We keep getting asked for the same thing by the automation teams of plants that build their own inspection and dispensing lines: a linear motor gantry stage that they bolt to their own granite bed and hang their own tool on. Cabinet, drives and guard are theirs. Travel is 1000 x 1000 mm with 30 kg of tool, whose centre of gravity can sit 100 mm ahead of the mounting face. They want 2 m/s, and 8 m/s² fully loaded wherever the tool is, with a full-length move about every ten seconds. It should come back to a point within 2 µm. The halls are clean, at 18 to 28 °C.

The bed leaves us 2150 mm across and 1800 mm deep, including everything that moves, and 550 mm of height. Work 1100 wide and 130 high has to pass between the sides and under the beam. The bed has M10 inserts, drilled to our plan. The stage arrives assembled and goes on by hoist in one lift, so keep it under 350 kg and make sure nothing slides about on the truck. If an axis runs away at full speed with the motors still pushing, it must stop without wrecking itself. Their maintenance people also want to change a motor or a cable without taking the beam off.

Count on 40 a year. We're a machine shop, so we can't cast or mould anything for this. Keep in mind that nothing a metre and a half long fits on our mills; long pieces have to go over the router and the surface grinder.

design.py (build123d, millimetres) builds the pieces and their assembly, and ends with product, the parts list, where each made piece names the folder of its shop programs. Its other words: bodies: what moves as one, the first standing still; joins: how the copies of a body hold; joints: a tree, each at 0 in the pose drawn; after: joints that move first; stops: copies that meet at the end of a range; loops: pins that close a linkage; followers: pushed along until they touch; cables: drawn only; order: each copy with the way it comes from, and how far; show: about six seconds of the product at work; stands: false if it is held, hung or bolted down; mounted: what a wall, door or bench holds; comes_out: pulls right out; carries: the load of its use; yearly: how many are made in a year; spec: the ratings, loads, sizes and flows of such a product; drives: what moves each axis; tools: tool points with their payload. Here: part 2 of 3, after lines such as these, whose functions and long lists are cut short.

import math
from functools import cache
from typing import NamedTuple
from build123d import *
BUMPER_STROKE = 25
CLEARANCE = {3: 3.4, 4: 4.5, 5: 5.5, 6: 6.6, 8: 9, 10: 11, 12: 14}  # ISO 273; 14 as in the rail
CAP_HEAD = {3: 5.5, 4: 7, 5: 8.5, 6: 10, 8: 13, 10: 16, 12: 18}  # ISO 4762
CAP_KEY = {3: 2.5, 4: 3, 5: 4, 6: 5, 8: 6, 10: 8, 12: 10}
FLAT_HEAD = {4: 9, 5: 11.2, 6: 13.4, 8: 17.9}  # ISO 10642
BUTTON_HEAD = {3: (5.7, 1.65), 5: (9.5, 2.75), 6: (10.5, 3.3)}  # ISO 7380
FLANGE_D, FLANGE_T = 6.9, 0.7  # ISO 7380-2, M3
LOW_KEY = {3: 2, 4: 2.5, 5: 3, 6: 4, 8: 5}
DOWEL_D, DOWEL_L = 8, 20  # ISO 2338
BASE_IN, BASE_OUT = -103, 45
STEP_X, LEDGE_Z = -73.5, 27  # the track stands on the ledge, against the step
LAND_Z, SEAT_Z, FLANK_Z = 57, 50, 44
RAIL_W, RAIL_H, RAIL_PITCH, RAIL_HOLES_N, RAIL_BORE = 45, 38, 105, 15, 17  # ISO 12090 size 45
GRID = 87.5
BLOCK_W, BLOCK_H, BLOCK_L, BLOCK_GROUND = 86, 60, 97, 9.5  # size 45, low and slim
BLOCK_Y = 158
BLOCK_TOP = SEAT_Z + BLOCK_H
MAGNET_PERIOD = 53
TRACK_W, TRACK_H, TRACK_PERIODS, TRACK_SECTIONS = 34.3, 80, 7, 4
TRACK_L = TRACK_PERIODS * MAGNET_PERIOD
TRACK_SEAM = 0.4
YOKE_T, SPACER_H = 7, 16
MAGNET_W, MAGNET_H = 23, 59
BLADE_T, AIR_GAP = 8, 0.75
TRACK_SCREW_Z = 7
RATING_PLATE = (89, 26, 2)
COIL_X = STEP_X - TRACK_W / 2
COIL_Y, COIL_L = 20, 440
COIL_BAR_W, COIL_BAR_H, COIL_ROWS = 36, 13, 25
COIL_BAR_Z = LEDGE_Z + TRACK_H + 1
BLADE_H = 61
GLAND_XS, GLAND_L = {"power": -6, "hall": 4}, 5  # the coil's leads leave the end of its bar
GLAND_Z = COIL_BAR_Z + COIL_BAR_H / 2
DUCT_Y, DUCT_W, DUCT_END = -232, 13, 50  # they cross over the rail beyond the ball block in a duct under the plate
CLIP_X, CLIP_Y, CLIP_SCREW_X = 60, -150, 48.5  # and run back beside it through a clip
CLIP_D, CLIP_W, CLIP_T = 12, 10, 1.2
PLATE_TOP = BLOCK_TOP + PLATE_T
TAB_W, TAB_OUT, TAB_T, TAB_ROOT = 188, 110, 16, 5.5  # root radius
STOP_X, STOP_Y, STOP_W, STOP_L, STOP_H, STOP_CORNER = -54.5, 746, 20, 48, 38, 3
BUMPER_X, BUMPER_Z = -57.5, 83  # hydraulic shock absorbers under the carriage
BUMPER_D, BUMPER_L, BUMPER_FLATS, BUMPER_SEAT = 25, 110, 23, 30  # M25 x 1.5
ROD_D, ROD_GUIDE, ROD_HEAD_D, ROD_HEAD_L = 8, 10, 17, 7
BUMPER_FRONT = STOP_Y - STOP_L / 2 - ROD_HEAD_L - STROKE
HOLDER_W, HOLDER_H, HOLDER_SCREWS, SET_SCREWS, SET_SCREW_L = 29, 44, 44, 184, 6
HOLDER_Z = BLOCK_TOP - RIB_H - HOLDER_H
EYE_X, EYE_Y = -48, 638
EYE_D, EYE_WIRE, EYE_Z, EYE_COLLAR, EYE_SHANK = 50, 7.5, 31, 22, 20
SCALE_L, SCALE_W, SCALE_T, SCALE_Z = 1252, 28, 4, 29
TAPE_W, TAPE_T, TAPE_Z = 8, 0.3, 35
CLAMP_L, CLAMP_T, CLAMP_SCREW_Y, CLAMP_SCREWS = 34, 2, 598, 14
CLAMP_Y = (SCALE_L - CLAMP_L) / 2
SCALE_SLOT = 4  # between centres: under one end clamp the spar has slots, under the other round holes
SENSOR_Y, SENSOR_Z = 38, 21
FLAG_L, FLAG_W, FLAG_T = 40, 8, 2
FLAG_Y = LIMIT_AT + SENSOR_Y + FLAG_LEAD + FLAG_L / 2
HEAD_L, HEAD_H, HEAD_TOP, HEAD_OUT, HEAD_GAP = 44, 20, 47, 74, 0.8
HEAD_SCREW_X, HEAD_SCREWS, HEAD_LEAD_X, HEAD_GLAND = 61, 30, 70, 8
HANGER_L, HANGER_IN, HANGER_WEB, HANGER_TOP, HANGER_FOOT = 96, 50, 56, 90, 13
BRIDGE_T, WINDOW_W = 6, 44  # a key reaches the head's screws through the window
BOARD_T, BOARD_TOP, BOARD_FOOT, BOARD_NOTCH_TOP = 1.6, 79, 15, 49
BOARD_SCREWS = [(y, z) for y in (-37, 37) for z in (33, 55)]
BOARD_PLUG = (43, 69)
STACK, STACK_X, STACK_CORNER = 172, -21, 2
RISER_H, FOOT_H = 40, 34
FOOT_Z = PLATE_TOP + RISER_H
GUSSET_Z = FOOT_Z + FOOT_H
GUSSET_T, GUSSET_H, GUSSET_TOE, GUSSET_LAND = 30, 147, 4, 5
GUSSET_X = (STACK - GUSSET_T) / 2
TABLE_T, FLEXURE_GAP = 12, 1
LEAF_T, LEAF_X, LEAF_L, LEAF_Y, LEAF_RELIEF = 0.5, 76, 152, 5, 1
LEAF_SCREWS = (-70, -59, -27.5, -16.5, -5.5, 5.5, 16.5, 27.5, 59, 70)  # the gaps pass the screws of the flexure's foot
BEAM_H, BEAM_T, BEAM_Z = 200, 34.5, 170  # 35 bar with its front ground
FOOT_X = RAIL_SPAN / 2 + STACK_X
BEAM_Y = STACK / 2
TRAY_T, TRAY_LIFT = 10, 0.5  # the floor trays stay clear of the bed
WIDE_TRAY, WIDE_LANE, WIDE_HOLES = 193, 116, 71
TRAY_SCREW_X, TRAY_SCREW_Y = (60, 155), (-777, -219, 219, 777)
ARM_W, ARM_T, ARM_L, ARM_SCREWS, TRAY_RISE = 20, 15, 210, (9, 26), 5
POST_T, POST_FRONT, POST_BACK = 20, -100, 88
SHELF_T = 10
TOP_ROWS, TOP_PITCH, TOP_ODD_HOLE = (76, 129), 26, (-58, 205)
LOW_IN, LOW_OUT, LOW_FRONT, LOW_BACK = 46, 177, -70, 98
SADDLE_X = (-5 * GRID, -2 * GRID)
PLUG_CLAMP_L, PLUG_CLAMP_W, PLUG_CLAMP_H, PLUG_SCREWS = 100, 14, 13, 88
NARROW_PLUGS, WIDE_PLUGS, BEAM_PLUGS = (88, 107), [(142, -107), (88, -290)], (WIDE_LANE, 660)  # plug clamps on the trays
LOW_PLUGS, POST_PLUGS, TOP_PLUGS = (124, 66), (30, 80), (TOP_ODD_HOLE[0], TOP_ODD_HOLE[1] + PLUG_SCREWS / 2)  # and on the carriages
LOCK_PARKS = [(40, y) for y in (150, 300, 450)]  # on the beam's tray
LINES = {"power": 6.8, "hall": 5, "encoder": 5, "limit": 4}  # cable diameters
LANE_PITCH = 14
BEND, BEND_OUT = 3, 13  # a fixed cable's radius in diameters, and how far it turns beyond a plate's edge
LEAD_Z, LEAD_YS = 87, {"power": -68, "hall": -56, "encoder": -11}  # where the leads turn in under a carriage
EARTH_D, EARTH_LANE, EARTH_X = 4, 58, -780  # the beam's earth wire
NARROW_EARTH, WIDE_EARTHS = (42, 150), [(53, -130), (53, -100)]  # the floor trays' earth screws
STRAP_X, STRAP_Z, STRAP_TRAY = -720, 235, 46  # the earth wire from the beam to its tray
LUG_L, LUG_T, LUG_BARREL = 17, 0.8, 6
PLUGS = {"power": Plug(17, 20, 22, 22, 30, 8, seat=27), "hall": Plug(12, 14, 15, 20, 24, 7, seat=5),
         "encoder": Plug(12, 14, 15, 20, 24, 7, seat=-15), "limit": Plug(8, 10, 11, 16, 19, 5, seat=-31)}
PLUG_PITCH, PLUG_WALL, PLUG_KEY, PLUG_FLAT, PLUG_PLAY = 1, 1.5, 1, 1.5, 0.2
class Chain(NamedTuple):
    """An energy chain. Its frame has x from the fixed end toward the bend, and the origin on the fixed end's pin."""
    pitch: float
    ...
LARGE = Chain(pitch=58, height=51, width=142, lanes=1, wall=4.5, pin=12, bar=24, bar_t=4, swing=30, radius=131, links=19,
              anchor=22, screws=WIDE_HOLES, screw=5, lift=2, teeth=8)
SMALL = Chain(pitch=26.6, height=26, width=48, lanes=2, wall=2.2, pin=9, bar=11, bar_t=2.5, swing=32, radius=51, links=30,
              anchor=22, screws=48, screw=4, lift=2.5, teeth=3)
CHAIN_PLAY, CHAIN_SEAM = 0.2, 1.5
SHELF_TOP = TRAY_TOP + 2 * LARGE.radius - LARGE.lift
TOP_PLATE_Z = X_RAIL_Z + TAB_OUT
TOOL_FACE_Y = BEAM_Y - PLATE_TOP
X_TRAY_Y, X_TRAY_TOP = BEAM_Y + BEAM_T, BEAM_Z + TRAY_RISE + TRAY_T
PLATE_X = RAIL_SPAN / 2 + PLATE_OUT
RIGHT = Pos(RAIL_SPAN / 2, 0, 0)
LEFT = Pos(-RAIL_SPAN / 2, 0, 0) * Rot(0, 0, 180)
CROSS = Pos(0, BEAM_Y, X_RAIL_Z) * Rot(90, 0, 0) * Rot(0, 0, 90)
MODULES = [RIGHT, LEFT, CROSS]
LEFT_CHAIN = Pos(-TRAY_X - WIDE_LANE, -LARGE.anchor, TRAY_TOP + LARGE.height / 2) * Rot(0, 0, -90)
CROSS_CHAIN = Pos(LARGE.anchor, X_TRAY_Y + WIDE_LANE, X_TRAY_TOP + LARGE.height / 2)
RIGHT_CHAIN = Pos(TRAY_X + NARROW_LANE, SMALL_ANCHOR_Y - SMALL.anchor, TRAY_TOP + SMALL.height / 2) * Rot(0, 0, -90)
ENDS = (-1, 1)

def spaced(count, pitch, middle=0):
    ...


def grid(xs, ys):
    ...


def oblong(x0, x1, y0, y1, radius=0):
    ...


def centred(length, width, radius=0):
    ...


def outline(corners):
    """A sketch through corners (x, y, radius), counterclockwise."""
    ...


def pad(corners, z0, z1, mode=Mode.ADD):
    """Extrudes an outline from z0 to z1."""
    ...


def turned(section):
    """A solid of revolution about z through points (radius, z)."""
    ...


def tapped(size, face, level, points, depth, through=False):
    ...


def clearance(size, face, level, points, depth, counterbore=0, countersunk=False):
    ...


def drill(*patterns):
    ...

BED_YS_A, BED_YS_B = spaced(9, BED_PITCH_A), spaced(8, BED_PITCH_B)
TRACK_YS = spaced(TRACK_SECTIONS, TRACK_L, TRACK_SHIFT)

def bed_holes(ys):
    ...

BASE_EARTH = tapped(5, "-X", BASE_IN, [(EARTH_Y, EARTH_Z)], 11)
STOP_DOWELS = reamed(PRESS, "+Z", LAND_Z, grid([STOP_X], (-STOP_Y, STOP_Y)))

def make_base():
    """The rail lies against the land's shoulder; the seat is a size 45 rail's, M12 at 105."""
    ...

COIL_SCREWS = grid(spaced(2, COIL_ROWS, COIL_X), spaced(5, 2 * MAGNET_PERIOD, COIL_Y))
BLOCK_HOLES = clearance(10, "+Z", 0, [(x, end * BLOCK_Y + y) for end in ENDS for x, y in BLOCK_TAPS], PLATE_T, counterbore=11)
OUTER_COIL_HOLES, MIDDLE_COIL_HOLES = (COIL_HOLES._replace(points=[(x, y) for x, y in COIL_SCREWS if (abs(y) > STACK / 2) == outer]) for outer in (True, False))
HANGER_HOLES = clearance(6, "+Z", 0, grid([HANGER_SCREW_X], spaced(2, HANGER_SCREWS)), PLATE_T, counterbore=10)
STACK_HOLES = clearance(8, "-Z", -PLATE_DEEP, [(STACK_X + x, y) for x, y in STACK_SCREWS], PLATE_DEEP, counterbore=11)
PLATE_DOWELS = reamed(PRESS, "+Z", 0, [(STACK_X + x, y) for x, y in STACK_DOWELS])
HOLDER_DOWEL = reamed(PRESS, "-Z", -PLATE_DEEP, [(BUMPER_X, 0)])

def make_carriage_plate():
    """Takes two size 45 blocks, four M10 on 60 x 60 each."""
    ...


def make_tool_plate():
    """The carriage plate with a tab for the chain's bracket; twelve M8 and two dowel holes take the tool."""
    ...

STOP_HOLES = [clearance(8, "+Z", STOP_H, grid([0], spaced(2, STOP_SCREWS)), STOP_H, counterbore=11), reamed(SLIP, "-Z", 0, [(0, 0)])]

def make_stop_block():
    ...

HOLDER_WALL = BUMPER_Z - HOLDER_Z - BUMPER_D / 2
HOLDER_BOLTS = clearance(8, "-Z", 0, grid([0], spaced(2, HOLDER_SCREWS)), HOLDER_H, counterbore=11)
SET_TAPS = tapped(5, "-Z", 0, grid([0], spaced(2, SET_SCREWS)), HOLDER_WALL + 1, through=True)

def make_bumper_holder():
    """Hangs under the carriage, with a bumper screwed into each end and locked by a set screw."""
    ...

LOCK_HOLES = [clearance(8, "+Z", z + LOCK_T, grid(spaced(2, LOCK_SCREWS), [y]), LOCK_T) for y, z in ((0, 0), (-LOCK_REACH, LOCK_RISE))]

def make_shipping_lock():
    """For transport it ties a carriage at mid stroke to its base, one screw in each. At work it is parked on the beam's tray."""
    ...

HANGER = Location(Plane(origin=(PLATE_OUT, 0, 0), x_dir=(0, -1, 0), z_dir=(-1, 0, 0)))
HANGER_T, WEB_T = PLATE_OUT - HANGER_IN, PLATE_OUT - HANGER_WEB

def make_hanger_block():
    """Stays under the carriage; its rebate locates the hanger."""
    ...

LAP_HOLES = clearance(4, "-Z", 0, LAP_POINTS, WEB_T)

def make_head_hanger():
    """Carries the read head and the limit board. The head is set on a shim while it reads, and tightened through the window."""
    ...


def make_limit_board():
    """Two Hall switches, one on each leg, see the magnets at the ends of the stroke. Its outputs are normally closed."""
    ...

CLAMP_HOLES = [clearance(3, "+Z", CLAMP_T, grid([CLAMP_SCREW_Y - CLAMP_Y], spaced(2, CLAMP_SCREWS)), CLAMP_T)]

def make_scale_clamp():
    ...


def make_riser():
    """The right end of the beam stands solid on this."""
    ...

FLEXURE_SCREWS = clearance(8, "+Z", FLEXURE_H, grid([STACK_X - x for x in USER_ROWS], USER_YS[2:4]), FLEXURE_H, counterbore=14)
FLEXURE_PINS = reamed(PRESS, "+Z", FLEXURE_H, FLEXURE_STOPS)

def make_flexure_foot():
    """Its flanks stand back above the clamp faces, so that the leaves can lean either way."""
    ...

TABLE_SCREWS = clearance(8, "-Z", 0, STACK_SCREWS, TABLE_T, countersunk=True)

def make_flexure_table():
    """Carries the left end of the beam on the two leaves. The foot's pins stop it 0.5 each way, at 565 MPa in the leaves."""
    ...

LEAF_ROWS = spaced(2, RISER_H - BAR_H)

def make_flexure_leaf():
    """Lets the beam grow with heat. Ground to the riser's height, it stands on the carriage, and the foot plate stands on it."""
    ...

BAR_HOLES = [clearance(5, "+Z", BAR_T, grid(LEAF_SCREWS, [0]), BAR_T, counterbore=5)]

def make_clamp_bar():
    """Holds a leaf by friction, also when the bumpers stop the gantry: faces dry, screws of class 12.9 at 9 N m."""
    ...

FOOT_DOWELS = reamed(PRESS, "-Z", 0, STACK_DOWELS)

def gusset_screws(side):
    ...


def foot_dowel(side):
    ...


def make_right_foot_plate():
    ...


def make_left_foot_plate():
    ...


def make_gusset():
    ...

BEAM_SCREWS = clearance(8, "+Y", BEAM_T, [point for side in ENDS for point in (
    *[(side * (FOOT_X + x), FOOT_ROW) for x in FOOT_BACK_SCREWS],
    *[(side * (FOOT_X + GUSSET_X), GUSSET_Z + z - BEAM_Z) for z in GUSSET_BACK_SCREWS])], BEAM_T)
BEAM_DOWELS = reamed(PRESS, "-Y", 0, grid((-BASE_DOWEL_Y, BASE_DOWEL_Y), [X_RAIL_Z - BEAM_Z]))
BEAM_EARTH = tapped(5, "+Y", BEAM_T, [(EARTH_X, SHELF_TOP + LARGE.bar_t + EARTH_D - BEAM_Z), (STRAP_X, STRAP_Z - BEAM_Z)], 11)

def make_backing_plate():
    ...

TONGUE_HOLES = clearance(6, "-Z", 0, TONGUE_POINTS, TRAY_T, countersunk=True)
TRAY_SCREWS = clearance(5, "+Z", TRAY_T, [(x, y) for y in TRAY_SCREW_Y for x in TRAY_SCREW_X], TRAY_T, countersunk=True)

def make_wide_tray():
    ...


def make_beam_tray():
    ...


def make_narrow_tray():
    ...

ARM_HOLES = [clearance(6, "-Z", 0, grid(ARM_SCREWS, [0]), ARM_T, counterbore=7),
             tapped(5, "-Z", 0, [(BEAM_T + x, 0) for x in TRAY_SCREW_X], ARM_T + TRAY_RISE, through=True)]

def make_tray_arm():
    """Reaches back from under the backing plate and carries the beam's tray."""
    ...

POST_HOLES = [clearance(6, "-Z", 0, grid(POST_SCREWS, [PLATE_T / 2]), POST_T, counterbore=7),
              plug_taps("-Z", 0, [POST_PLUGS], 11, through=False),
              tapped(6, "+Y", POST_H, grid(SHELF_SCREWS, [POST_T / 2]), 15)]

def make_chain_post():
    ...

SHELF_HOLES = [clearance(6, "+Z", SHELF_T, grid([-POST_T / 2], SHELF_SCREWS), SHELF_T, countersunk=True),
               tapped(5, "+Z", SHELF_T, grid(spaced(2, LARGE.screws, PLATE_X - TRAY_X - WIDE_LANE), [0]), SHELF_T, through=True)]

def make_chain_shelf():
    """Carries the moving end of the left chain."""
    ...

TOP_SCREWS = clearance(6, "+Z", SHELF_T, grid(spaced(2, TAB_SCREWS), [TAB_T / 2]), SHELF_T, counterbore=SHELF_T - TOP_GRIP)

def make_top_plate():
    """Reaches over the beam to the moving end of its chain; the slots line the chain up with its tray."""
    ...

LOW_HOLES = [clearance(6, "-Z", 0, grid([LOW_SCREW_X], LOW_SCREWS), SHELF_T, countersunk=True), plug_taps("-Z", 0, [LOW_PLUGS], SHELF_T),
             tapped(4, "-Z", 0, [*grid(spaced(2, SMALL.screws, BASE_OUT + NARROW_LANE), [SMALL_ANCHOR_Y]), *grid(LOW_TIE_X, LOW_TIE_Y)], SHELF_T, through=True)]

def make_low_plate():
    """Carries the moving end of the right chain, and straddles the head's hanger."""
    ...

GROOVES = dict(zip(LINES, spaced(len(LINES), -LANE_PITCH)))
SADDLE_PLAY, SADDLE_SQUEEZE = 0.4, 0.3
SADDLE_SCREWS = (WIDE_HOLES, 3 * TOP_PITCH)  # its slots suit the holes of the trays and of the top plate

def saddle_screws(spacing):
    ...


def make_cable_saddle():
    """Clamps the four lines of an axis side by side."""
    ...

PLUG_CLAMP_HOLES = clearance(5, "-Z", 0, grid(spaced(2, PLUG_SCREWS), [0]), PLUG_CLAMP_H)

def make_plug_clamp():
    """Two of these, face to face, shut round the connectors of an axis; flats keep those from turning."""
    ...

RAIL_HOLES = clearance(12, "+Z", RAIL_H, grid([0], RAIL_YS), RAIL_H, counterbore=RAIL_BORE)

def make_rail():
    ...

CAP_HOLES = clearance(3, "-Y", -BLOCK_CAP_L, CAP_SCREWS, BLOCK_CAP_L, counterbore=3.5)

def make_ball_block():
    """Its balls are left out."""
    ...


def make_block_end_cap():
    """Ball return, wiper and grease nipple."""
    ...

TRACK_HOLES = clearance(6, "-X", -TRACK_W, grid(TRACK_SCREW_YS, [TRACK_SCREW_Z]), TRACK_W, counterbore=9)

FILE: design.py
def make_magnet_track():
    """Two yokes on a spacer bar, with facing magnets of alternating pole; x = 0 is the mounting face."""
    length = TRACK_L - TRACK_SEAM
    magnet_t = TRACK_W / 2 - YOKE_T - BLADE_T / 2 - AIR_GAP
    with BuildPart() as track:
        pad(oblong(-TRACK_W, 0, -length / 2, length / 2), 0, TRACK_H)
        chamfer(track.edges().filter_by(Axis.Y).group_by(Axis.Z)[0], 1)
        pad(oblong(YOKE_T - TRACK_W, -YOKE_T, -length / 2, length / 2), SPACER_H, TRACK_H, Mode.SUBTRACT)
        with BuildSketch(Plane.XY.offset(TRACK_H - 1)):
            with Locations((-TRACK_W / 2, 0)):
                with GridLocations(TRACK_W - 2 * YOKE_T - magnet_t, MAGNET_PERIOD / 2, 2, 2 * TRACK_PERIODS):
                    Rectangle(magnet_t, MAGNET_W)
        extrude(amount=-MAGNET_H)
        with BuildSketch(Plane.YZ.offset(-TRACK_W)):
            with Locations((RATING_PLATE[0] / 2 - length / 2 + 2, TRACK_H - RATING_PLATE[1] / 2 - 3)):
                RectangleRounded(*RATING_PLATE[:2], 3)
        extrude(amount=-RATING_PLATE[2])
        with BuildSketch(Plane.YZ.offset(-TRACK_W)):  # pockets of the screws that hold the yokes
            with Locations(*grid(spaced(TRACK_PERIODS + 1, MAGNET_PERIOD), [TRACK_SCREW_Z + 1])):
                Circle(6.5)
        extrude(amount=6, mode=Mode.SUBTRACT)
        drill(TRACK_HOLES)
    return track.part


COIL_TAPS = [(x - COIL_X, y - COIL_Y) for x, y in COIL_SCREWS]


def make_coil():
    """Potted three-phase winding under its mounting bar, with Hall sensors and a thermal switch; z = 0 is the bar's underside."""
    with BuildPart() as coil:
        pad(centred(COIL_BAR_W, COIL_L), 0, COIL_BAR_H)
        pad(centred(BLADE_T, COIL_L - 4), -BLADE_H, 0)
        with BuildSketch(Plane.XZ.offset(COIL_L / 2)):
            for line, x in GLAND_XS.items():
                with Locations((x, GLAND_Z - COIL_BAR_Z)):
                    Circle(LINES[line] / 2 + 1)
        extrude(amount=GLAND_L)
        with Locations(*[(x, y, COIL_BAR_H) for x, y in COIL_TAPS]):
            Hole(3, depth=COIL_BAR_H - 1)
    return coil.part


def make_scale():
    """Steel tape of 20 micrometre pitch on an aluminium spar; x along, z = 0 on the base's flank. The holes locate it, the slots take up its length."""
    with BuildPart() as spar:
        pad(centred(SCALE_L, SCALE_W, 5), 0, SCALE_T)
        pad(oblong(CLAMP_L - SCALE_L / 2, SCALE_L / 2 - CLAMP_L, *spaced(2, TAPE_W, TAPE_Z - SCALE_Z)), SCALE_T, SCALE_T + TAPE_T)
        with BuildSketch(Plane.XY.offset(SCALE_T)):
            with Locations((0, -SCALE_W / 4)):
                with GridLocations(GRID, 0, 13, 1):
                    Rectangle(1.5, SCALE_W / 2)
        extrude(amount=-0.5, mode=Mode.SUBTRACT)
        drill(clearance(3, "+Z", SCALE_T, grid([-CLAMP_SCREW_Y], spaced(2, CLAMP_SCREWS)), SCALE_T))
        with BuildSketch():
            with Locations(*grid([CLAMP_SCREW_Y], spaced(2, CLAMP_SCREWS))):
                SlotCenterToCenter(SCALE_SLOT, CLEARANCE[3])
        extrude(amount=SCALE_T, mode=Mode.SUBTRACT)
    return spar.part


def make_limit_magnet():
    with BuildPart() as magnet:
        pad(centred(FLAG_L, FLAG_W, 1), 0, FLAG_T)
    return magnet.part


HEAD_TAPS = tapped(3, "+Z", 0, grid([0], spaced(2, HEAD_SCREWS)), 8)


def make_read_head():
    with BuildPart() as head:
        pad(oblong(BASE_OUT + SCALE_T + TAPE_T + HEAD_GAP - HEAD_SCREW_X, HEAD_OUT - HEAD_SCREW_X, -HEAD_L / 2, HEAD_L / 2, 1.5), -HEAD_H, 0)
        with BuildSketch():
            with Locations((HEAD_LEAD_X - HEAD_SCREW_X, 0)):
                Circle(3.5)
        extrude(amount=HEAD_GLAND)
        drill(HEAD_TAPS)
    return head.part


def make_bumper():
    """A threaded body with spanner flats; z = 0 is its front. Its oil and return spring are left out."""
    r, bore, deep = BUMPER_D / 2, ROD_D / 2 + 0.02, ROD_GUIDE + BUMPER_STROKE + 1
    with BuildPart() as body:
        add(turned([(0, -BUMPER_L), (r - 1, -BUMPER_L), (r, 1 - BUMPER_L), (r, 0), (bore, 0), (bore, -deep), (0, -deep)]))
        with BuildSketch():
            with GridLocations(BUMPER_FLATS + r, 0, 2, 1):
                Rectangle(r, BUMPER_D)
        extrude(amount=-ROD_GUIDE, mode=Mode.SUBTRACT)
    return body.part


def make_bumper_rod():
    r, head, tip = ROD_D / 2, ROD_HEAD_D / 2, BUMPER_STROKE + ROD_HEAD_L
    with BuildPart() as rod:
        add(turned([(0, -ROD_GUIDE), (r, -ROD_GUIDE), (r, BUMPER_STROKE), (head, BUMPER_STROKE), (head, tip - 1), (head - 1, tip), (0, tip)]))
    return rod.part


def make_lead_clip():
    """A cushioned P-clip; its tab lies under z = 0, with the screw at the origin."""
    ring, r = CLIP_X - CLIP_SCREW_X, CLIP_D / 2 + CLIP_T
    with BuildPart() as clip:
        with BuildSketch(Plane.XZ):
            add(outline(oblong(-4.5, ring, -CLIP_T, 0)))
            with Locations((ring, -r)):
                Circle(r)
                Circle(CLIP_D / 2, mode=Mode.SUBTRACT)
        extrude(amount=CLIP_W / 2, both=True)
        drill(clearance(4, "+Z", 0, [(0, 0)], CLIP_T))
    return clip.part


def make_lifting_eye():
    with BuildPart() as eye:
        add(turned([(0, -EYE_SHANK), (5, -EYE_SHANK), (6, 1 - EYE_SHANK), (6, 0), (EYE_COLLAR / 2, 0), (EYE_COLLAR / 2, 3), (5, 11), (0, 11)]))
        with Locations(Pos(0, 0, EYE_Z) * Rot(90, 0, 0)):
            Torus((EYE_D - EYE_WIRE) / 2, EYE_WIRE / 2)
    return eye.part


def cheeks(chain, corners, outer, round_at=None, clear_at=None):
    """One layer of side plates, outer or inner, on both sides of each lane: round about one pin, and hollow about the other."""
    with BuildSketch(mode=Mode.PRIVATE) as side:
        add(outline(corners))
        with Locations((round_at, 0)):
            Circle(chain.height / 2)
            if outer:
                Circle(chain.pin / 2 + CHAIN_PLAY, mode=Mode.SUBTRACT)
        if clear_at is not None:
            with Locations((clear_at, 0)):
                Circle(chain.height / 2 + 2 * CHAIN_PLAY, mode=Mode.SUBTRACT)
    with BuildSketch(mode=Mode.PRIVATE) as stud:
        with Locations((round_at, 0)):
            Circle(chain.pin / 2)
    for middle in spaced(chain.lanes, chain.width):
        for end in ENDS:
            face = Plane.XZ.offset(-middle - end * (chain.width / 2 - (0 if outer else chain.wall + CHAIN_PLAY)))
            extrude(face * side.sketch, amount=chain.wall, dir=(0, -end, 0))
            if not outer:
                extrude(face * stud.sketch, amount=chain.wall, dir=(0, end, 0))


def chain_link(chain):
    """From its eyes at x = 0 to its studs one pitch on. The stops inside the plates are left out."""
    p, r = chain.pitch, chain.height / 2
    horn = r * math.sin(math.radians(chain.swing)) + CHAIN_PLAY
    with BuildPart() as link:
        cheeks(chain, oblong(0, p - horn, -r, r), True, 0, p)
        cheeks(chain, oblong(horn, p, -r, r), False, p, 0)
        for middle in spaced(chain.lanes, chain.width):
            half = chain.width / 2 - chain.wall
            for z0 in (-r, r - chain.bar_t):
                pad(oblong((p - chain.bar) / 2, (p + chain.bar) / 2, middle - half + CHAIN_PLAY, middle + half - CHAIN_PLAY), z0, z0 + chain.bar_t)
                pad(oblong((p - chain.bar / 2) / 2, (p + chain.bar / 2) / 2, middle - half, middle + half), z0, z0 + chain.bar_t)
        for end in ENDS:  # latch window, and the ring round the pin
            with BuildSketch(Plane.XZ.offset(-end * chain.lanes * chain.width / 2)):
                with Locations((0.38 * p, 0)):
                    RectangleRounded(0.3 * p, r, 0.08 * r)
                if chain.lanes == 1:
                    Circle(chain.pin)
                    Circle(0.75 * chain.pin, mode=Mode.SUBTRACT)
            extrude(amount=end * chain.wall / 2, mode=Mode.SUBTRACT)
        with BuildSketch(Plane.XY.offset(-r)):  # the outer crossbar opens at its hinges, or at a slanted slit in each lane
            with Locations((p / 2, 0)):
                if chain.lanes == 1:
                    with GridLocations(0, chain.width - 6 * chain.wall, 1, 2):
                        Rectangle(chain.bar, CHAIN_SEAM)
                else:
                    with GridLocations(0, chain.width, 1, chain.lanes):
                        Rectangle(2 * chain.bar, CHAIN_SEAM, rotation=30)
        extrude(amount=chain.bar_t / 2 if chain.lanes == 1 else chain.bar_t, mode=Mode.SUBTRACT)
    return link.part


def end_floor(chain, moving):
    """Lower and upper face of an end bracket's floor."""
    r = chain.height / 2
    return (r - chain.bar_t + chain.lift / 2, r + chain.lift) if moving else (-r, chain.bar_t + 0.5 - r)


def end_screws(chain, moving):
    low, high = end_floor(chain, moving)
    return clearance(chain.screw, "-Z" if moving else "+Z", low if moving else high,
                     grid([chain.anchor if moving else -chain.anchor], spaced(2, chain.screws)), high - low, countersunk=True)


def comb_at(chain):
    """From an end's pin to the middle of its comb."""
    return chain.anchor + chain.height * 0.75


def chain_end(chain, moving):
    """An end bracket with its comb for cable ties: the moving one has the eyes, the fixed one the studs."""
    r, way = chain.height / 2, 1 if moving else -1
    root, tip = comb_at(chain) - 0.5 * r, comb_at(chain) + 0.5 * r
    low, high = end_floor(chain, moving)
    tail = [(0, -way * r, 0), (way * r / 2, -way * r, 0), (way * root, way * r / 2, 0), (way * root, way * r, 0), (0, way * r, 0)]
    with BuildPart() as end:
        cheeks(chain, tail, moving, 0)
        half = chain.lanes * chain.width / 2 - (0 if moving else chain.wall + CHAIN_PLAY)
        pad(oblong(*sorted((way * (chain.anchor - 8), way * root)), -half, half), low, high)
        pitch = LANE_PITCH if chain.lanes == 1 else 11
        for middle in spaced(chain.lanes, chain.width):
            for y in spaced(chain.teeth, pitch, middle):
                pad(oblong(*sorted((way * root, way * tip)), y - pitch / 3.5, y + pitch / 3.5), low, high)
        drill(end_screws(chain, moving))
    return end.part


def shell(line, front):
    """Closed, with two flats between its gland nut and its coupling ring; front lists the points (radius, z) from that ring to the axis."""
    plug, grip = PLUGS[line], PLUG_CLAMP_W / 2 + PLUG_PLAY
    waist, ring = plug.body / 2, plug.nut / 2
    add(turned([(0, -plug.tail), (LINES[line] / 2 + 1, -plug.tail), (ring, -grip - 4), (ring, -grip), (waist, -grip), (waist, grip), (ring, grip), *front]))
    for side in ENDS:
        pad(oblong(-ring, ring, *sorted((side * (waist - PLUG_FLAT), side * ring))), -grip, grip, Mode.SUBTRACT)


def make_plug(line):
    """Its pins are left out."""
    plug = PLUGS[line]
    r, bore, shoulder = plug.thread / 2, plug.thread / 2 - PLUG_WALL, plug.front - plug.lap
    with BuildPart() as body:
        shell(line, [(plug.nut / 2, shoulder), (r, shoulder), (r, plug.front), (bore, plug.front), (bore, shoulder), (0, shoulder)])
        pad(oblong(-PLUG_KEY / 2, PLUG_KEY / 2, bore - PLUG_KEY, bore + PLUG_PLAY), shoulder, plug.front - 1)  # key
    return body.part


def make_socket(line):
    plug = PLUGS[line]
    r, insert, floor = plug.thread / 2, plug.thread / 2 - PLUG_WALL - PLUG_PLAY, plug.front - plug.lap - 1
    with BuildPart() as body:
        shell(line, [(plug.nut / 2, plug.front), (r, plug.front), (r, floor), (insert, floor), (insert, plug.front - 1), (0, plug.front - 1)])
        pad(oblong(-PLUG_KEY / 2 - PLUG_PLAY, PLUG_KEY / 2 + PLUG_PLAY, -insert, PLUG_KEY - insert), floor, plug.front, Mode.SUBTRACT)  # keyway
    return body.part


def make_earth_lug():
    """A ring terminal, its barrel toward +x. The teeth that bite through the anodising are left out."""
    with BuildPart() as lug:
        with BuildSketch():
            Circle(5)
            Rectangle(LUG_L, 4, align=(Align.MIN, Align.CENTER))
            Circle(5.3 / 2, mode=Mode.SUBTRACT)
        extrude(amount=LUG_T)
        with BuildSketch(Plane.YZ.offset(LUG_L)):
            with Locations((0, LUG_BARREL / 2 + 0.2)):
                Circle(LUG_BARREL / 2)
        extrude(amount=-8)
    return lug.part


def screw(d, length, head, key, socket):
    """The shank points to -z; head lists the points (radius, z) from the shank to the top."""
    top = head[-1][1]
    with BuildPart() as body:
        add(turned([(0, -length), (0.4 * d, -length), (d / 2, 0.1 * d - length), *head, (0, top)]))
        with BuildSketch(Plane.XY.offset(top)):
            RegularPolygon(key / 2, 6, major_radius=False)
        extrude(amount=-socket, mode=Mode.SUBTRACT)
    return body.part


@cache
def make_cap_screw(d, length):
    r = CAP_HEAD[d] / 2
    return screw(d, length, [(d / 2, 0), (r, 0), (r, 0.9 * d), (r - 0.1 * d, d)], CAP_KEY[d], 0.55 * d)


@cache
def make_flat_screw(d, length):
    r = FLAT_HEAD[d] / 2
    return screw(d, length, [(d / 2, d / 2 - r), (r, 0)], LOW_KEY[d], 0.44 * d)


@cache
def make_button_screw(d, length):
    r, high = BUTTON_HEAD[d][0] / 2, BUTTON_HEAD[d][1]
    return screw(d, length, [(d / 2, 0), (r, 0), (r, 0.15 * high), (0.85 * r, 0.55 * high), (0.45 * r, high)], LOW_KEY[d], 0.6 * high)


def make_flange_screw(d, length):
    r, high = BUTTON_HEAD[d][0] / 2, BUTTON_HEAD[d][1]
    return screw(d, length, [(d / 2, 0), (FLANGE_D / 2, 0), (FLANGE_D / 2, FLANGE_T), (0.9 * r, FLANGE_T), (0.45 * r, high)], LOW_KEY[d], 0.6 * high)


def make_set_screw(d, length):
    return screw(d, length, [(d / 2, 0)], d / 2, 0.4 * d)


def make_dowel():
    r = DOWEL_D / 2
    with BuildPart() as dowel:
        add(turned([(0, 0), (r - 0.8, 0), (r, 0.8), (r, DOWEL_L - 0.8), (r - 0.8, DOWEL_L), (0, DOWEL_L)]))
    return dowel.part


# ================================================================ how the chains lie
def chain_pins(chain, shift):
    """The pins (x, z) of a chain whose moving end is shifted toward the bend: a lower run, half a circle, an upper run."""
    radius, pitch = chain.radius, chain.pitch

    def solve(too_short, low, high):
        for _ in range(32):
            middle = (low + high) / 2
            low, high = (middle, high) if too_short(middle) else (low, middle)
        return low

    def laid(bend):
        def at(run):
            turn = min(max((run - bend) / radius, 0), math.pi)
            straight = min(run, bend) - max(run - bend - math.pi * radius, 0)
            return straight + radius * math.sin(turn), radius - radius * math.cos(turn)

        pins, run = [(0, 0)], 0
        for _ in range(chain.links):
            in_bend = bend - pitch < run < bend + math.pi * radius
            run = solve(lambda s: math.dist(at(s), pins[-1]) < pitch, run + 0.99 * pitch, run + 1.1 * pitch) if in_bend else run + pitch
            pins.append(at(run))
        return pins

    return laid(solve(lambda bend: laid(bend)[-1][0] < shift, 0, chain.links * pitch - math.pi * radius))


def chain_headings(chain, shift=0):
    pins = chain_pins(chain, shift)
    return [math.degrees(math.atan2(abs(b[1] - a[1]), b[0] - a[0])) for a, b in zip(pins, pins[1:])]


def chain_bends(chain, shift=0):
    """The bend at each link's studs."""
    headings = [*chain_headings(chain, shift), 180]
    return [b - a for a, b in zip(headings, headings[1:])]


def link_places(chain, frame):
    return [frame * Pos(x, 0, z) * Rot(0, -heading, 0) for (x, z), heading in zip(chain_pins(chain, 0), chain_headings(chain))]


def moving_end(chain, frame):
    return frame * Pos(0, 0, 2 * chain.radius) * Rot(0, -180, 0)


# ================================================================ where the pieces stand
def on_modules(*places, modules=MODULES):
    return [module * place for module in modules for place in places]


def both_ends(x, y, z):
    """A place at the module's far end and its like, turned half round, at the near end."""
    return [Pos(x, -y, z) * Rot(0, 0, 180), Pos(x, y, z)]


FLANK = Location(Plane(origin=(BASE_OUT, 0, SCALE_Z), x_dir=(0, 1, 0), z_dir=(1, 0, 0)))
RAILS = on_modules(Pos(0, 0, SEAT_Z))
BLOCKS = on_modules(*[Pos(0, end * BLOCK_Y, SEAT_Z) for end in ENDS])
BLOCK_CAPS = [block * Rot(0, 0, turn) * Pos(0, -BLOCK_L / 2, 0) for block in BLOCKS for turn in (0, 180)]
TRACKS = on_modules(*[Pos(STEP_X, y, LEDGE_Z) for y in TRACK_YS])
TRACK_SEATS = TRACK_HOLES.seats(*[Pos(STEP_X, y, LEDGE_Z) for y in TRACK_YS])
# The beam's feet cover the end seats on X. These stay empty there, so that the outer sections come off with the beam in place.
FREE_TRACK_SEATS, END_TRACK_SEATS = ([seat for seat in TRACK_SEATS if (abs(seat.position.Y) > FOOT_X - STACK / 2) == end] for end in (False, True))
PLATES = on_modules(Pos(0, 0, PLATE_TOP))
STOPS = on_modules(*both_ends(STOP_X, STOP_Y, LAND_Z))
HOLDERS = on_modules(Pos(BUMPER_X, 0, HOLDER_Z))
BUMPERS = on_modules(*[Pos(BUMPER_X, end * BUMPER_FRONT, BUMPER_Z) * Rot(-90 * end, 0, 0) for end in ENDS])
CLIPS = on_modules(Pos(CLIP_SCREW_X, CLIP_Y, BLOCK_TOP))
EYES = on_modules(*[Pos(EYE_X, end * EYE_Y, LAND_Z) for end in ENDS])
SCALE_CLAMPS = on_modules(*[FLANK * place for place in (Pos(-CLAMP_Y, 0, SCALE_T) * Rot(0, 0, 180), Pos(CLAMP_Y, 0, SCALE_T))])
FLAGS = on_modules(*[FLANK * Pos(end * FLAG_Y, SENSOR_Z - SCALE_Z, SCALE_T) for end in ENDS])
HEADS = on_modules(Pos(HEAD_SCREW_X, 0, HEAD_TOP))
BOARDS = on_modules(HANGER * Pos(0, 0, WEB_T))
RISER = Pos(FOOT_X, 0, PLATE_TOP)
FLEXURE = Pos(-FOOT_X, 0, PLATE_TOP)
TABLE = Pos(-FOOT_X, 0, FOOT_Z - TABLE_T)
LEAVES = [FLEXURE * Location(Plane(origin=(side * LEAF_X, LEAF_Y, RISER_H / 2), x_dir=(0, side, 0), z_dir=(side, 0, 0))) for side in ENDS]
BARS = [leaf * Pos(0, row, LEAF_T) for leaf in LEAVES for row in LEAF_ROWS]
RIGHT_FOOT, LEFT_FOOT = Pos(FOOT_X, 0, FOOT_Z), Pos(-FOOT_X, 0, FOOT_Z)
GUSSETS = [Location(Plane.YZ.shift_origin((0, 0, GUSSET_Z)).offset(side * (FOOT_X + GUSSET_X) - GUSSET_T / 2)) for side in (1, -1)]
BEAM = Pos(0, BEAM_Y, BEAM_Z)
LEFT_TRAY, RIGHT_TRAY = LEFT * Pos(BASE_OUT, 0, TRAY_LIFT), RIGHT * Pos(BASE_OUT, 0, TRAY_LIFT)
BEAM_TRAY = Pos(0, X_TRAY_Y, X_TRAY_TOP - TRAY_T) * Rot(0, 0, 90)
ARMS = [Pos(x, BEAM_Y, BEAM_Z - ARM_T) * Rot(0, 0, 90) for x in TRAY_SCREW_Y]
LOCKS = [BEAM_TRAY * Pos(*park, TRAY_T) for park in LOCK_PARKS]
TRAY_SADDLES = [Pos(x, X_TRAY_Y + WIDE_LANE, X_TRAY_TOP) * Rot(0, 0, 90) for x in SADDLE_X]
TOP_SADDLE = Pos(TOP_PITCH, TOOL_FACE_Y + TOP_ROWS[1], TOP_PLATE_Z) * Rot(180, 0, 0)
SADDLES = [*TRAY_SADDLES, TOP_SADDLE]
POST = Location(Plane.YZ.shift_origin((0, 0, BLOCK_TOP)).offset(-PLATE_X - POST_T))
SHELF = Pos(-PLATE_X, 0, SHELF_TOP - SHELF_T)
TOP_PLATE = Pos(0, TOOL_FACE_Y, TOP_PLATE_Z)
LOW_PLATE = RIGHT * Pos(0, 0, BLOCK_TOP - SHELF_T)
LUGS = [*on_modules(Location(Plane(origin=BASE_EARTH.mouths[0], x_dir=(0, -1, 0), z_dir=(-1, 0, 0))), modules=MODULES[:2]),
        RIGHT_TRAY * Pos(*NARROW_EARTH, TRAY_T) * Rot(0, 0, 90),
        *[LEFT_TRAY * Pos(*point, TRAY_T) * Rot(0, 0, turn) for point, turn in zip(WIDE_EARTHS, (-90, 90))],
        *[BEAM * Location(Plane(origin=mouth, x_dir=way, z_dir=(0, 1, 0))) for mouth, way in zip(BEAM_EARTH.mouths, ((-1, 0, 0), (0, 0, -1)))],
        BEAM_TRAY * Pos(STRAP_TRAY, -STRAP_X, TRAY_T) * Rot(0, 0, 180)]
LARGE_CHAINS = [LEFT_CHAIN, CROSS_CHAIN]
LARGE_MOVING = [moving_end(LARGE, frame) for frame in LARGE_CHAINS]
SMALL_MOVING = moving_end(SMALL, RIGHT_CHAIN)


class Station(NamedTuple):
    """A plug clamp, on the face z = 0 of its frame. The connectors that it grips point along y, or against it."""
    frame: Location
    way: int = 1

    def gripped(self, line):
        return self.frame * Pos(PLUGS[line].seat, 0, PLUG_CLAMP_H) * Rot(-90 * self.way, 0, 0)

    def mated(self, line):
        return self.gripped(line) * Pos(0, 0, 2 * PLUGS[line].front - PLUGS[line].lap) * Rot(180, 0, 0)


# The cabinet's cables come to the inlets of Y2, Y1 and X. Each chain's cables end in sockets at an outlet, on its carriage or on the beam;
# but a limit cable plugs straight into its board.
INLETS = [Station(RIGHT_TRAY * Pos(*NARROW_PLUGS, TRAY_T)), Station(LEFT_TRAY * Pos(*WIDE_PLUGS[0], TRAY_T) * Rot(0, 0, 180)),
          Station(LEFT_TRAY * Pos(*WIDE_PLUGS[1], TRAY_T), -1)]
BEAM_OUTLET = Station(BEAM_TRAY * Pos(*BEAM_PLUGS, TRAY_T), -1)
OUTLETS = [Station(LOW_PLATE * Pos(*LOW_PLUGS, 0) * Rot(180, 0, 0)), Station(POST * Pos(*POST_PLUGS, 0) * Rot(180, 0, 0)),
           Station(TOP_PLATE * Pos(*TOP_PLUGS, 0) * Rot(180, 0, 0) * Rot(0, 0, -90))]
STATIONS = [*INLETS, BEAM_OUTLET, *OUTLETS]
PLUG_CLAMPS = [station.frame * half for station in STATIONS for half in (Pos(), Pos(0, 0, 2 * PLUG_CLAMP_H) * Rot(180, 0, 0))]


def outlets_of(line):
    return [BEAM_OUTLET, *OUTLETS * (line != "limit")]


def inlet_places(line):
    return [inlet.gripped(line) for inlet in INLETS]


def plug_places(line):
    return [outlet.mated(line) for outlet in outlets_of(line)]


def socket_places(line):
    return [outlet.gripped(line) for outlet in outlets_of(line)]


def copies(part, places):
    return [place * part for place in places]


if __name__ == "__main__":
    dowel = make_dowel()
    assembly = Compound(children=[
        *copies(make_base(), MODULES),  # Base
        *copies(make_rail(), RAILS),  # Rail
        *copies(make_cap_screw(12, 40), RAIL_HOLES.seats(*RAILS)),  # Rail screw
        *copies(make_ball_block(), BLOCKS),  # Ball block
        *copies(make_block_end_cap(), BLOCK_CAPS),  # Block end cap
        *copies(make_cap_screw(3, 25), CAP_HOLES.seats(*BLOCK_CAPS)),  # End cap screw
        *copies(make_magnet_track(), TRACKS),  # Magnet track
        *copies(make_cap_screw(6, 35), on_modules(*FREE_TRACK_SEATS)),  # Track screw
        *copies(make_cap_screw(6, 35), on_modules(*END_TRACK_SEATS, modules=MODULES[:2])),  # End track screw
        *copies(make_stop_block(), STOPS),  # Stop block
        *copies(make_cap_screw(8, 40), STOP_HOLES[0].seats(*STOPS)),  # Stop screw
        *copies(dowel, STOP_DOWELS.seats(*MODULES)),  # Stop dowel
        *copies(make_lifting_eye(), EYES),  # Lifting eye
        *copies(make_scale(), on_modules(FLANK)),  # Scale
        *copies(make_scale_clamp(), SCALE_CLAMPS),  # Scale clamp
        *copies(make_button_screw(3, 12), CLAMP_HOLES[0].seats(*SCALE_CLAMPS)),  # Scale screw
        *copies(make_limit_magnet(), FLAGS),  # Limit magnet
        *copies(make_carriage_plate(), PLATES[:2]),  # Carriage plate
        PLATES[2] * make_tool_plate(),  # Tool plate-1
        *copies(make_cap_screw(10, 25), BLOCK_HOLES.seats(*PLATES)),  # Block screw
        *copies(make_coil(), on_modules(Pos(COIL_X, COIL_Y, COIL_BAR_Z))),  # Coil
        *copies(make_cap_screw(6, 16), OUTER_COIL_HOLES.seats(*PLATES)),  # Coil screw
        *copies(make_cap_screw(6, 16), MIDDLE_COIL_HOLES.seats(PLATES[2])),  # Middle coil screw
        *copies(make_lead_clip(), CLIPS),  # Lead clip
        *copies(make_cap_screw(4, 10), [clip * Pos(0, 0, -CLIP_T) * Rot(180, 0, 0) for clip in CLIPS]),  # Clip screw
        *copies(make_bumper_holder(), HOLDERS),  # Bumper holder
        *copies(make_cap_screw(8, 45), HOLDER_BOLTS.seats(*HOLDERS)),  # Holder screw
        *copies(dowel, HOLDER_DOWEL.seats(*PLATES)),  # Holder dowel
        *copies(make_bumper(), BUMPERS),  # Bumper
        *copies(make_bumper_rod(), BUMPERS),  # Bumper rod

        *copies(make_set_screw(5, SET_SCREW_L), [holder * place for holder in HOLDERS for place in SET_TAPS.places(HOLDER_WALL - SET_SCREW_L)]),  # Set screw
        *copies(make_hanger_block(), on_modules(HANGER)),  # Hanger block
        *copies(make_cap_screw(6, 25), HANGER_HOLES.seats(*PLATES)),  # Hanger block screw
        *copies(make_head_hanger(), on_modules(HANGER)),  # Head hanger
        *copies(make_cap_screw(4, 16), LAP_HOLES.seats(*on_modules(HANGER))),  # Hanger screw
        *copies(make_read_head(), HEADS),  # Read head
        *copies(make_flange_screw(3, 12), [seat * Pos(0, 0, BRIDGE_T) for seat in HEAD_TAPS.seats(*HEADS)]),  # Head screw
        *copies(make_limit_board(), BOARDS),  # Limit board
        *copies(make_button_screw(3, 8), [board * Pos(x, y, BOARD_T) for board in BOARDS for x, y in BOARD_SCREWS]),  # Board screw
        RISER * make_riser(),  # Riser-1
        *copies(make_cap_screw(8, 70), STACK_HOLES.seats(PLATES[0])),  # Riser screw
        FLEXURE * make_flexure_foot(),  # Flexure foot-1
        *copies(make_cap_screw(8, 30), FLEXURE_SCREWS.seats(FLEXURE)),  # Flexure screw
        *copies(dowel, FLEXURE_PINS.seats(FLEXURE)),  # Flexure dowel
        TABLE * make_flexure_table(),  # Flexure table-1
        *copies(make_flat_screw(8, 25), TABLE_SCREWS.seats(TABLE)),  # Table screw
        *copies(make_flexure_leaf(), LEAVES),  # Flexure leaf
        *copies(make_clamp_bar(), BARS),  # Clamp bar
        *copies(make_cap_screw(5, 16), BAR_HOLES[0].seats(*BARS)),  # Leaf screw
        RIGHT_FOOT * make_right_foot_plate(),  # Right foot plate-1
        LEFT_FOOT * make_left_foot_plate(),  # Left foot plate-1
        *copies(make_gusset(), GUSSETS),  # Gusset
        *copies(make_cap_screw(8, 40), gusset_screws(1).seats(RIGHT_FOOT) + gusset_screws(-1).seats(LEFT_FOOT)),  # Gusset screw
        *copies(dowel, PLATE_DOWELS.seats(*PLATES[:2])),  # Carriage dowel
        *copies(dowel, FOOT_DOWELS.seats(RIGHT_FOOT, LEFT_FOOT)),  # Foot dowel
        *copies(dowel, foot_dowel(1).seats(RIGHT_FOOT) + foot_dowel(-1).seats(LEFT_FOOT)),  # Beam dowel
        *copies(dowel, BEAM_DOWELS.seats(BEAM)),  # Base dowel
        BEAM * make_backing_plate(),  # Backing plate-1
        *copies(make_cap_screw(8, 50), BEAM_SCREWS.seats(BEAM)),  # Beam screw
        *copies(make_cap_screw(10, 60), bed_holes(BED_YS_B)[0].seats(CROSS)),  # Long base screw
        *copies(make_cap_screw(10, 50), bed_holes(BED_YS_B)[1].seats(CROSS)),  # Short base screw
        LEFT_TRAY * make_wide_tray(),  # Wide tray-1
        RIGHT_TRAY * make_narrow_tray(),  # Narrow tray-1
        *copies(make_flat_screw(6, 20), TONGUE_HOLES.seats(RIGHT_TRAY, LEFT_TRAY)),  # Tongue screw
        BEAM_TRAY * make_beam_tray(),  # Beam tray-1
        *copies(make_shipping_lock(), LOCKS),  # Shipping lock
        *copies(make_cap_screw(8, 20), LOCK_HOLES[0].seats(*LOCKS)),  # Lock screw
        *copies(make_tray_arm(), ARMS),  # Tray arm
        *copies(make_cap_screw(6, 20), ARM_HOLES[0].seats(*ARMS)),  # Arm screw
        *copies(make_flat_screw(5, 20), TRAY_SCREWS.seats(BEAM_TRAY)),  # Tray screw
        *copies(make_cable_saddle(), SADDLES),  # Cable saddle
        *copies(make_button_screw(5, 20), saddle_screws(SADDLE_SCREWS[0]).seats(*SADDLES[:-1]) + saddle_screws(SADDLE_SCREWS[1]).seats(TOP_SADDLE)),  # Saddle screw
        POST * make_chain_post(),  # Chain post-1
        *copies(make_cap_screw(6, 25), POST_HOLES[0].seats(POST)),  # Post screw
        SHELF * make_chain_shelf(),  # Chain shelf-1
        TOP_PLATE * make_top_plate(),  # Top plate-1
        *copies(make_flat_screw(6, 20), SHELF_HOLES[0].seats(SHELF)),  # Shelf screw
        *copies(make_button_screw(6, 20), TOP_SCREWS.seats(TOP_PLATE)),  # Top plate screw
        LOW_PLATE * make_low_plate(),  # Low plate-1
        *copies(make_flat_screw(6, 20), LOW_HOLES[0].seats(LOW_PLATE)),  # Low plate screw
        *copies(chain_end(LARGE, False), LARGE_CHAINS),  # Large chain fixed end
        *copies(chain_end(LARGE, True), LARGE_MOVING),  # Large chain moving end
        *copies(chain_link(LARGE), [place for frame in LARGE_CHAINS for place in link_places(LARGE, frame)]),  # Large chain link
        *copies(make_flat_screw(5, 12), end_screws(LARGE, False).seats(*LARGE_CHAINS) + end_screws(LARGE, True).seats(*LARGE_MOVING)),  # Large anchor screw
        RIGHT_CHAIN * chain_end(SMALL, False),  # Small chain fixed end-1
        SMALL_MOVING * chain_end(SMALL, True),  # Small chain moving end-1
        *copies(chain_link(SMALL), link_places(SMALL, RIGHT_CHAIN)),  # Small chain link
        *copies(make_flat_screw(4, 12), end_screws(SMALL, False).seats(RIGHT_CHAIN) + end_screws(SMALL, True).seats(SMALL_MOVING)),  # Small anchor screw
        *copies(make_plug_clamp(), PLUG_CLAMPS),  # Plug clamp
        *copies(make_cap_screw(5, 35), PLUG_CLAMP_HOLES.seats(*PLUG_CLAMPS[1::2])),  # Plug clamp screw
        *copies(make_plug("power"), plug_places("power")),  # Power plug
        *copies(make_plug("hall"), plug_places("hall")),  # Hall plug
        *copies(make_plug("encoder"), plug_places("encoder")),  # Encoder plug
        *copies(make_plug("limit"), plug_places("limit")),  # Limit plug
        *copies(make_plug("power"), inlet_places("power")[:2]),  # Y power inlet
        *copies(make_plug("hall"), inlet_places("hall")[:2]),  # Y hall inlet
        *copies(make_plug("encoder"), inlet_places("encoder")[:2]),  # Y encoder inlet
        *copies(make_plug("limit"), inlet_places("limit")[:2]),  # Y limit inlet
        *copies(make_plug("power"), inlet_places("power")[2:]),  # X power inlet
        *copies(make_plug("hall"), inlet_places("hall")[2:]),  # X hall inlet
        *copies(make_plug("encoder"), inlet_places("encoder")[2:]),  # X encoder inlet
        *copies(make_plug("limit"), inlet_places("limit")[2:]),  # X limit inlet
        *copies(make_socket("power"), socket_places("power")),  # Power socket
        *copies(make_socket("hall"), socket_places("hall")),  # Hall socket
        *copies(make_socket("encoder"), socket_places("encoder")),  # Encoder socket
        *copies(make_socket("limit"), socket_places("limit")),  # Limit socket
        *copies(make_earth_lug(), LUGS),  # Earth lug
        *copies(make_button_screw(5, 10), [lug * Pos(0, 0, LUG_T) for lug in LUGS]),  # Earth screw
    ])


# ================================================================ the product
def named(piece, first=1, last=None):
    return [f"{piece}-{k}" for k in range(first, (last or first) + 1)]


def of_module(m, counts):
    """The copies on module m (0 right, 1 left, 2 beam), of pieces that each module has so many of."""
    return [name for piece, count in counts.items() for name in named(piece, m * count + 1, (m + 1) * count)]


def xyz(vector):
    return [round(v, 4) + 0 for v in tuple(vector)]


def point_in(frame, *point):
    return (frame * Pos(*point)).position


def way_in(frame, *way):
    return point_in(frame, *way) - frame.position


ON_BASE = {"Base": 1, "Rail": 1, "Rail screw": RAIL_HOLES_N, "Magnet track": TRACK_SECTIONS, "Track screw": len(FREE_TRACK_SEATS),
           "Stop block": 2, "Stop screw": 4, "Stop dowel": 2, "Scale": 1, "Scale clamp": 2, "Scale screw": 4, "Limit magnet": 2}
ON_CARRIAGE = {"Ball block": 2, "Block end cap": 4, "End cap screw": 8, "Block screw": 8, "Coil": 1, "Coil screw": 6, "Lead clip": 1, "Clip screw": 1,
               "Bumper holder": 1, "Holder screw": 2, "Holder dowel": 1, "Bumper": 2, "Set screw": 2, "Hanger block": 1, "Hanger block screw": 2,
               "Head hanger": 1, "Hanger screw": 2, "Read head": 1, "Head screw": 2, "Limit board": 1, "Board screw": 4}
LEAF_ROW = len(LEAF_SCREWS)
ON_GANTRY = {"Carriage plate": 2, "Riser": 1, "Riser screw": 4, "Flexure foot": 1, "Flexure screw": 4, "Flexure dowel": 2, "Flexure table": 1, "Table screw": 4,
             "Flexure leaf": 2, "Clamp bar": 4, "Leaf screw": 4 * LEAF_ROW, "Right foot plate": 1, "Left foot plate": 1, "Gusset": 2, "Gusset screw": 4,
             "Carriage dowel": 4, "Foot dowel": 4, "Beam dowel": 2, "Base dowel": 2, "Backing plate": 1, "Beam screw": 8, "Long base screw": 8,
             "Short base screw": 8, "Tray arm": 4, "Arm screw": 8, "Beam tray": 1, "Tray screw": 8, "Shipping lock": 3, "Lock screw": 6, "Cable saddle": 2,
             "Saddle screw": 4, "Chain post": 1, "Post screw": 3, "Chain shelf": 1, "Shelf screw": 3, "Low plate": 1, "Low plate screw": 3,
             "Large chain moving end": 1, "Small chain moving end": 1}
PLATE_NAMES = ["Carriage plate-1", "Carriage plate-2", "Tool plate-1"]
AXES = "YYX"
FIXED_BODY, MOVING_BODY = ["frame", "frame", "gantry"], ["gantry", "gantry", "tool carriage"]


def at_station(k):
    """The copies at a station: the halves of its clamp, their screws, the connectors that they grip, and the plugs in those."""
    halves, screws, outlet = named("Plug clamp", 2 * k + 1, 2 * k + 2), named("Plug clamp screw", 2 * k + 1, 2 * k + 2), k - len(INLETS)
    if outlet < 0:
        return halves, screws, [f"{AXES[k]} {line} inlet-{k % 2 + 1}" for line in LINES], []
    lines = [line.title() for line in LINES if outlet < len(outlets_of(line))]
    return halves, screws, *[[f"{line} {kind}-{outlet + 1}" for line in lines] for kind in ("socket", "plug")]


def of_stations(*stations):
    return [name for k in stations for names in at_station(k) for name in names]


class Run(NamedTuple):
    """One of the three chains, between the base and the carriage of its module."""
    name: str
    chain: Chain
    frame: Location
    module: int
    links: list
    axis: str
    way: int  # how its axis moves the moving end toward the bend

    @property
    def bodies(self):
        return [f"{self.name} link {k + 1}" for k in range(self.chain.links)]


RUNS = [Run("Y2", SMALL, RIGHT_CHAIN, 0, named("Small chain link", 1, SMALL.links), "Y", -1),
        Run("Y1", LARGE, LEFT_CHAIN, 1, named("Large chain link", 1, LARGE.links), "Y", -1),
        Run("X", LARGE, CROSS_CHAIN, 2, named("Large chain link", LARGE.links + 1, 2 * LARGE.links), "X", 1)]


def chain_joints(run):
    """The chain hangs from its carriage. A link bends one way only, but for a degree of play; the last lies on its bracket, and can lift."""
    carriers = [*run.bodies[1:], MOVING_BODY[run.module]]
    ranges = [[round(-bend - 1, 3), round(run.chain.swing - bend, 3)] for bend in chain_bends(run.chain)[:-1]] + [[-run.chain.swing, 0.5]]
    return [{"name": body, "type": "hinge", "on": carrier, "moves": body, "at": xyz(point_in(place, run.chain.pitch, 0, 0)),
             "axis": xyz(way_in(run.frame, 0, 1, 0)), "range": swing, "limp": True}
            for body, carrier, place, swing in zip(run.bodies, carriers, link_places(run.chain, run.frame), ranges)][::-1]


def pose(**axes):
    """Both axes, and each chain rolled along its tray to suit."""
    values = {axis: round(value, 3) for axis, value in axes.items()}
    for run in RUNS:
        bends = zip(run.bodies, chain_bends(run.chain, run.way * values[run.axis]), chain_bends(run.chain))
        values.update({body: round(now - drawn, 3) + 0 for body, now, drawn in bends})
    return values


# ---------------------------------------------------------------- cable ways
def bent(body, corners, radius):
    """Points and directions along a line through corners, each of them rounded."""
    corners = [Vector(corner) for corner in corners]
    ways = [(b - a).normalized() for a, b in zip(corners, corners[1:])]
    points = [(corners[0], ways[0])]
    for corner, before, after in zip(corners[1:], ways, ways[1:]):
        back = radius * math.tan(math.radians(before.get_angle(after) / 2))
        points += [(corner - before * back, before), (corner + after * back, after)]
    points.append((corners[-1], ways[-1]))
    kept = [points[0]] + [b for a, b in zip(points, points[1:]) if (b[0] - a[0]).length > 0.5]
    return [[body, xyz(point), xyz(way)] for point, way in kept]


def on_comb(run, moving, lane, d):
    """Where a cable is tied to the comb of a chain's end."""
    low, high = end_floor(run.chain, moving)
    if moving:
        return point_in(moving_end(run.chain, run.frame), comb_at(run.chain), lane, low - d / 2)
    return point_in(run.frame, -comb_at(run.chain), lane, high + d / 2)


def through_chain(run, lane):
    return [[body, xyz(point_in(place, run.chain.pitch / 2, lane, 0)), xyz(way_in(place, 1, 0, 0))]
            for body, place in zip(run.bodies, link_places(run.chain, run.frame))]


def in_groove(saddle, line, along=0):
    return point_in(saddle, GROOVES[line], along, (LINES[line] - SADDLE_SQUEEZE) / 2)


def tail(place, line):
    """Where a connector takes its cable."""
    return point_in(place, 0, 0, -PLUGS[line].tail)


def last_stretch(module, line):
    """Corners of a line's way in to its coil, head or board."""
    if line == "limit":
        corners = [(HANGER_IN + 2, y, BOARD_PLUG[1]) for y in (85, BOARD_PLUG[0] + 3)]
    elif line == "encoder":
        corners = [(HEAD_LEAD_X, 0, HEAD_TOP + HEAD_GLAND + z) for z in (10, 0)]
    else:
        side = 1 if line == "power" else -1
        x, y, z = CLIP_X + side * (CLIP_D - LINES[line]) / 2, DUCT_Y - side * (DUCT_W - LINES[line] - 0.6) / 2, BLOCK_TOP - CLIP_T - CLIP_D / 2
        gland = COIL_X + GLAND_XS[line]
        corners = [(x, CLIP_Y + 35 - 5 * side, z), (x, y, z), (x - 21 - 2 * side, y, GLAND_Z), (gland, y, GLAND_Z), (gland, COIL_Y - COIL_L / 2 - GLAND_L, GLAND_Z)]
    return [point_in(module, *corner) for corner in corners]


def from_inlet(run, inlet, lane, line, *between):
    """From a plug on a floor tray to the comb, and through the chain."""
    points = [tail(inlet.gripped(line), line), *between, on_comb(run, False, lane, LINES[line])]
    return [*[["frame", xyz(point), [0, -1, 0]] for point in points], *through_chain(run, lane)]


def right_cable(line, lane):
    """Through the small chain, and round the back of the low plate."""
    d, end, behind = LINES[line], tail(OUTLETS[0].gripped(line), line), LOW_BACK + BEND_OUT
    comb = on_comb(RUNS[0], True, lane, d)
    top = max(comb.Z, end.Z + 2 * BEND * d + 2)
    corners = [comb, comb + (0, 8, 0), (comb.X, behind - 26, top), (comb.X, behind, top)]
    if line == "limit":
        last = last_stretch(RIGHT, line)
        corners += [(comb.X, behind, last[0].Z), (comb.X, last[0].Y, last[0].Z), *last]
    else:
        corners += [(end.X, behind, end.Z), end]
    return from_inlet(RUNS[0], INLETS[0], lane, line) + bent("gantry", corners, BEND * d)


def left_cable(line, lane):
    """Through the left chain, under the shelf and down the post."""
    d, end, behind, under = LINES[line], tail(OUTLETS[1].gripped(line), line), POST_BACK + BEND_OUT, SHELF_TOP - 36
    comb = on_comb(RUNS[1], True, lane, d)
    corners = [comb, (comb.X, behind, comb.Z), (comb.X, behind, under), (comb.X, end.Y, under), (end.X, end.Y, under), end]
    if line == "limit":
        last = last_stretch(LEFT, line)
        corners[-1:] = [(end.X, end.Y, PLATE_TOP + 25), (end.X, last[0].Y, BLOCK_TOP), (end.X, last[0].Y, last[0].Z), *last]
    return from_inlet(RUNS[1], INLETS[1], lane, line) + bent("gantry", corners, BEND * d)


def beam_cable(line, lane):
    """Past the inlet of Y1, through the left chain, and onto the beam's tray."""
    d, end, behind = LINES[line], tail(BEAM_OUTLET.gripped(line), line), POST_BACK + BEND_OUT
    passing = point_in(INLETS[1].frame, PLUG_CLAMP_L / 2 + (lane + 3) / 2, 0, PLUG_CLAMP_H)
    comb = on_comb(RUNS[1], True, lane, d)
    corners = [comb, (comb.X, behind, comb.Z), (comb.X, behind, end.Z), (comb.X, end.Y, end.Z), end]
    return from_inlet(RUNS[1], INLETS[2], lane, line, passing + (0, 70, 0), passing) + bent("gantry", corners, BEND * d)


def under_top_plate(line, start):
    """From the outlet of X forward through the saddle."""
    held = in_groove(TOP_SADDLE, line, 25)
    return [(held.X, start.Y, start.Z), (held.X, held.Y + 55, held.Z), held]


def cross_cable(line):
    """Along the beam's tray, through its chain, and round the edge of the top plate."""
    d, lane, run = LINES[line], GROOVES[line], RUNS[2]
    start, end = tail(BEAM_OUTLET.mated(line), line), tail(OUTLETS[2].gripped(line), line)
    fixed, moving, out = on_comb(run, False, lane, d), on_comb(run, True, lane, d), -TAB_W / 2 - BEND_OUT
    along = [start, start + (20, 0, 0), in_groove(TRAY_SADDLES[0], line, 30), in_groove(TRAY_SADDLES[-1], line, -30), fixed - (30, 0, 0), fixed]
    over = [moving, (out, moving.Y, moving.Z), (out, end.Y, end.Z), end]
    if line == "limit":
        last = last_stretch(CROSS, line)
        over[-1:] = [*under_top_plate(line, end), (last[0].X, last[0].Y, end.Z), *last]
    return [*bent("gantry", along, BEND * d), *through_chain(run, lane), *bent("tool carriage", over, BEND * d)]


def lead(m, line):
    """The short lead of a coil or read head, from its plug: in under the low plate, in under the post, or down behind the tool plate."""
    start, last = tail(OUTLETS[m].mated(line), line), last_stretch(MODULES[m], line)
    first, coil = last[0], line in GLAND_XS
    if m == 0:
        between = [(x, LEAD_YS[line], start.Z) for x in (start.X, first.X)]
    elif m == 1:
        between = [(start.X, start.Y, LEAD_Z), (first.X, start.Y + 28 if coil else first.Y, LEAD_Z)]
    else:
        between = under_top_plate(line, start)
        held, y = between[-1], BEAM_Y - LEAD_Z - 10
        between += [] if coil else [(held.X, y, held.Z), (first.X, y, first.Z)]
    return bent(MOVING_BODY[m], [start, *between, *last], BEND * LINES[line])


def earth_wires():
    """From the left tray through the left chain to the beam, and from the beam to its tray."""
    low, high, beam, tray = (point_in(lug, LUG_L, 0, LUG_BARREL / 2) for lug in LUGS[4:])
    first, second = (on_comb(RUNS[1], moving, EARTH_LANE, EARTH_D) for moving in (False, True))
    return [[["frame", xyz(low), [0, -1, 0]], ["frame", xyz(first), [0, -1, 0]], *through_chain(RUNS[1], EARTH_LANE),
             *bent("gantry", [second, (second.X, high.Y, high.Z), high], 5 * EARTH_D)],
            bent("gantry", [beam, (beam.X, beam.Y, tray.Z), tray], 5 * EARTH_D)]
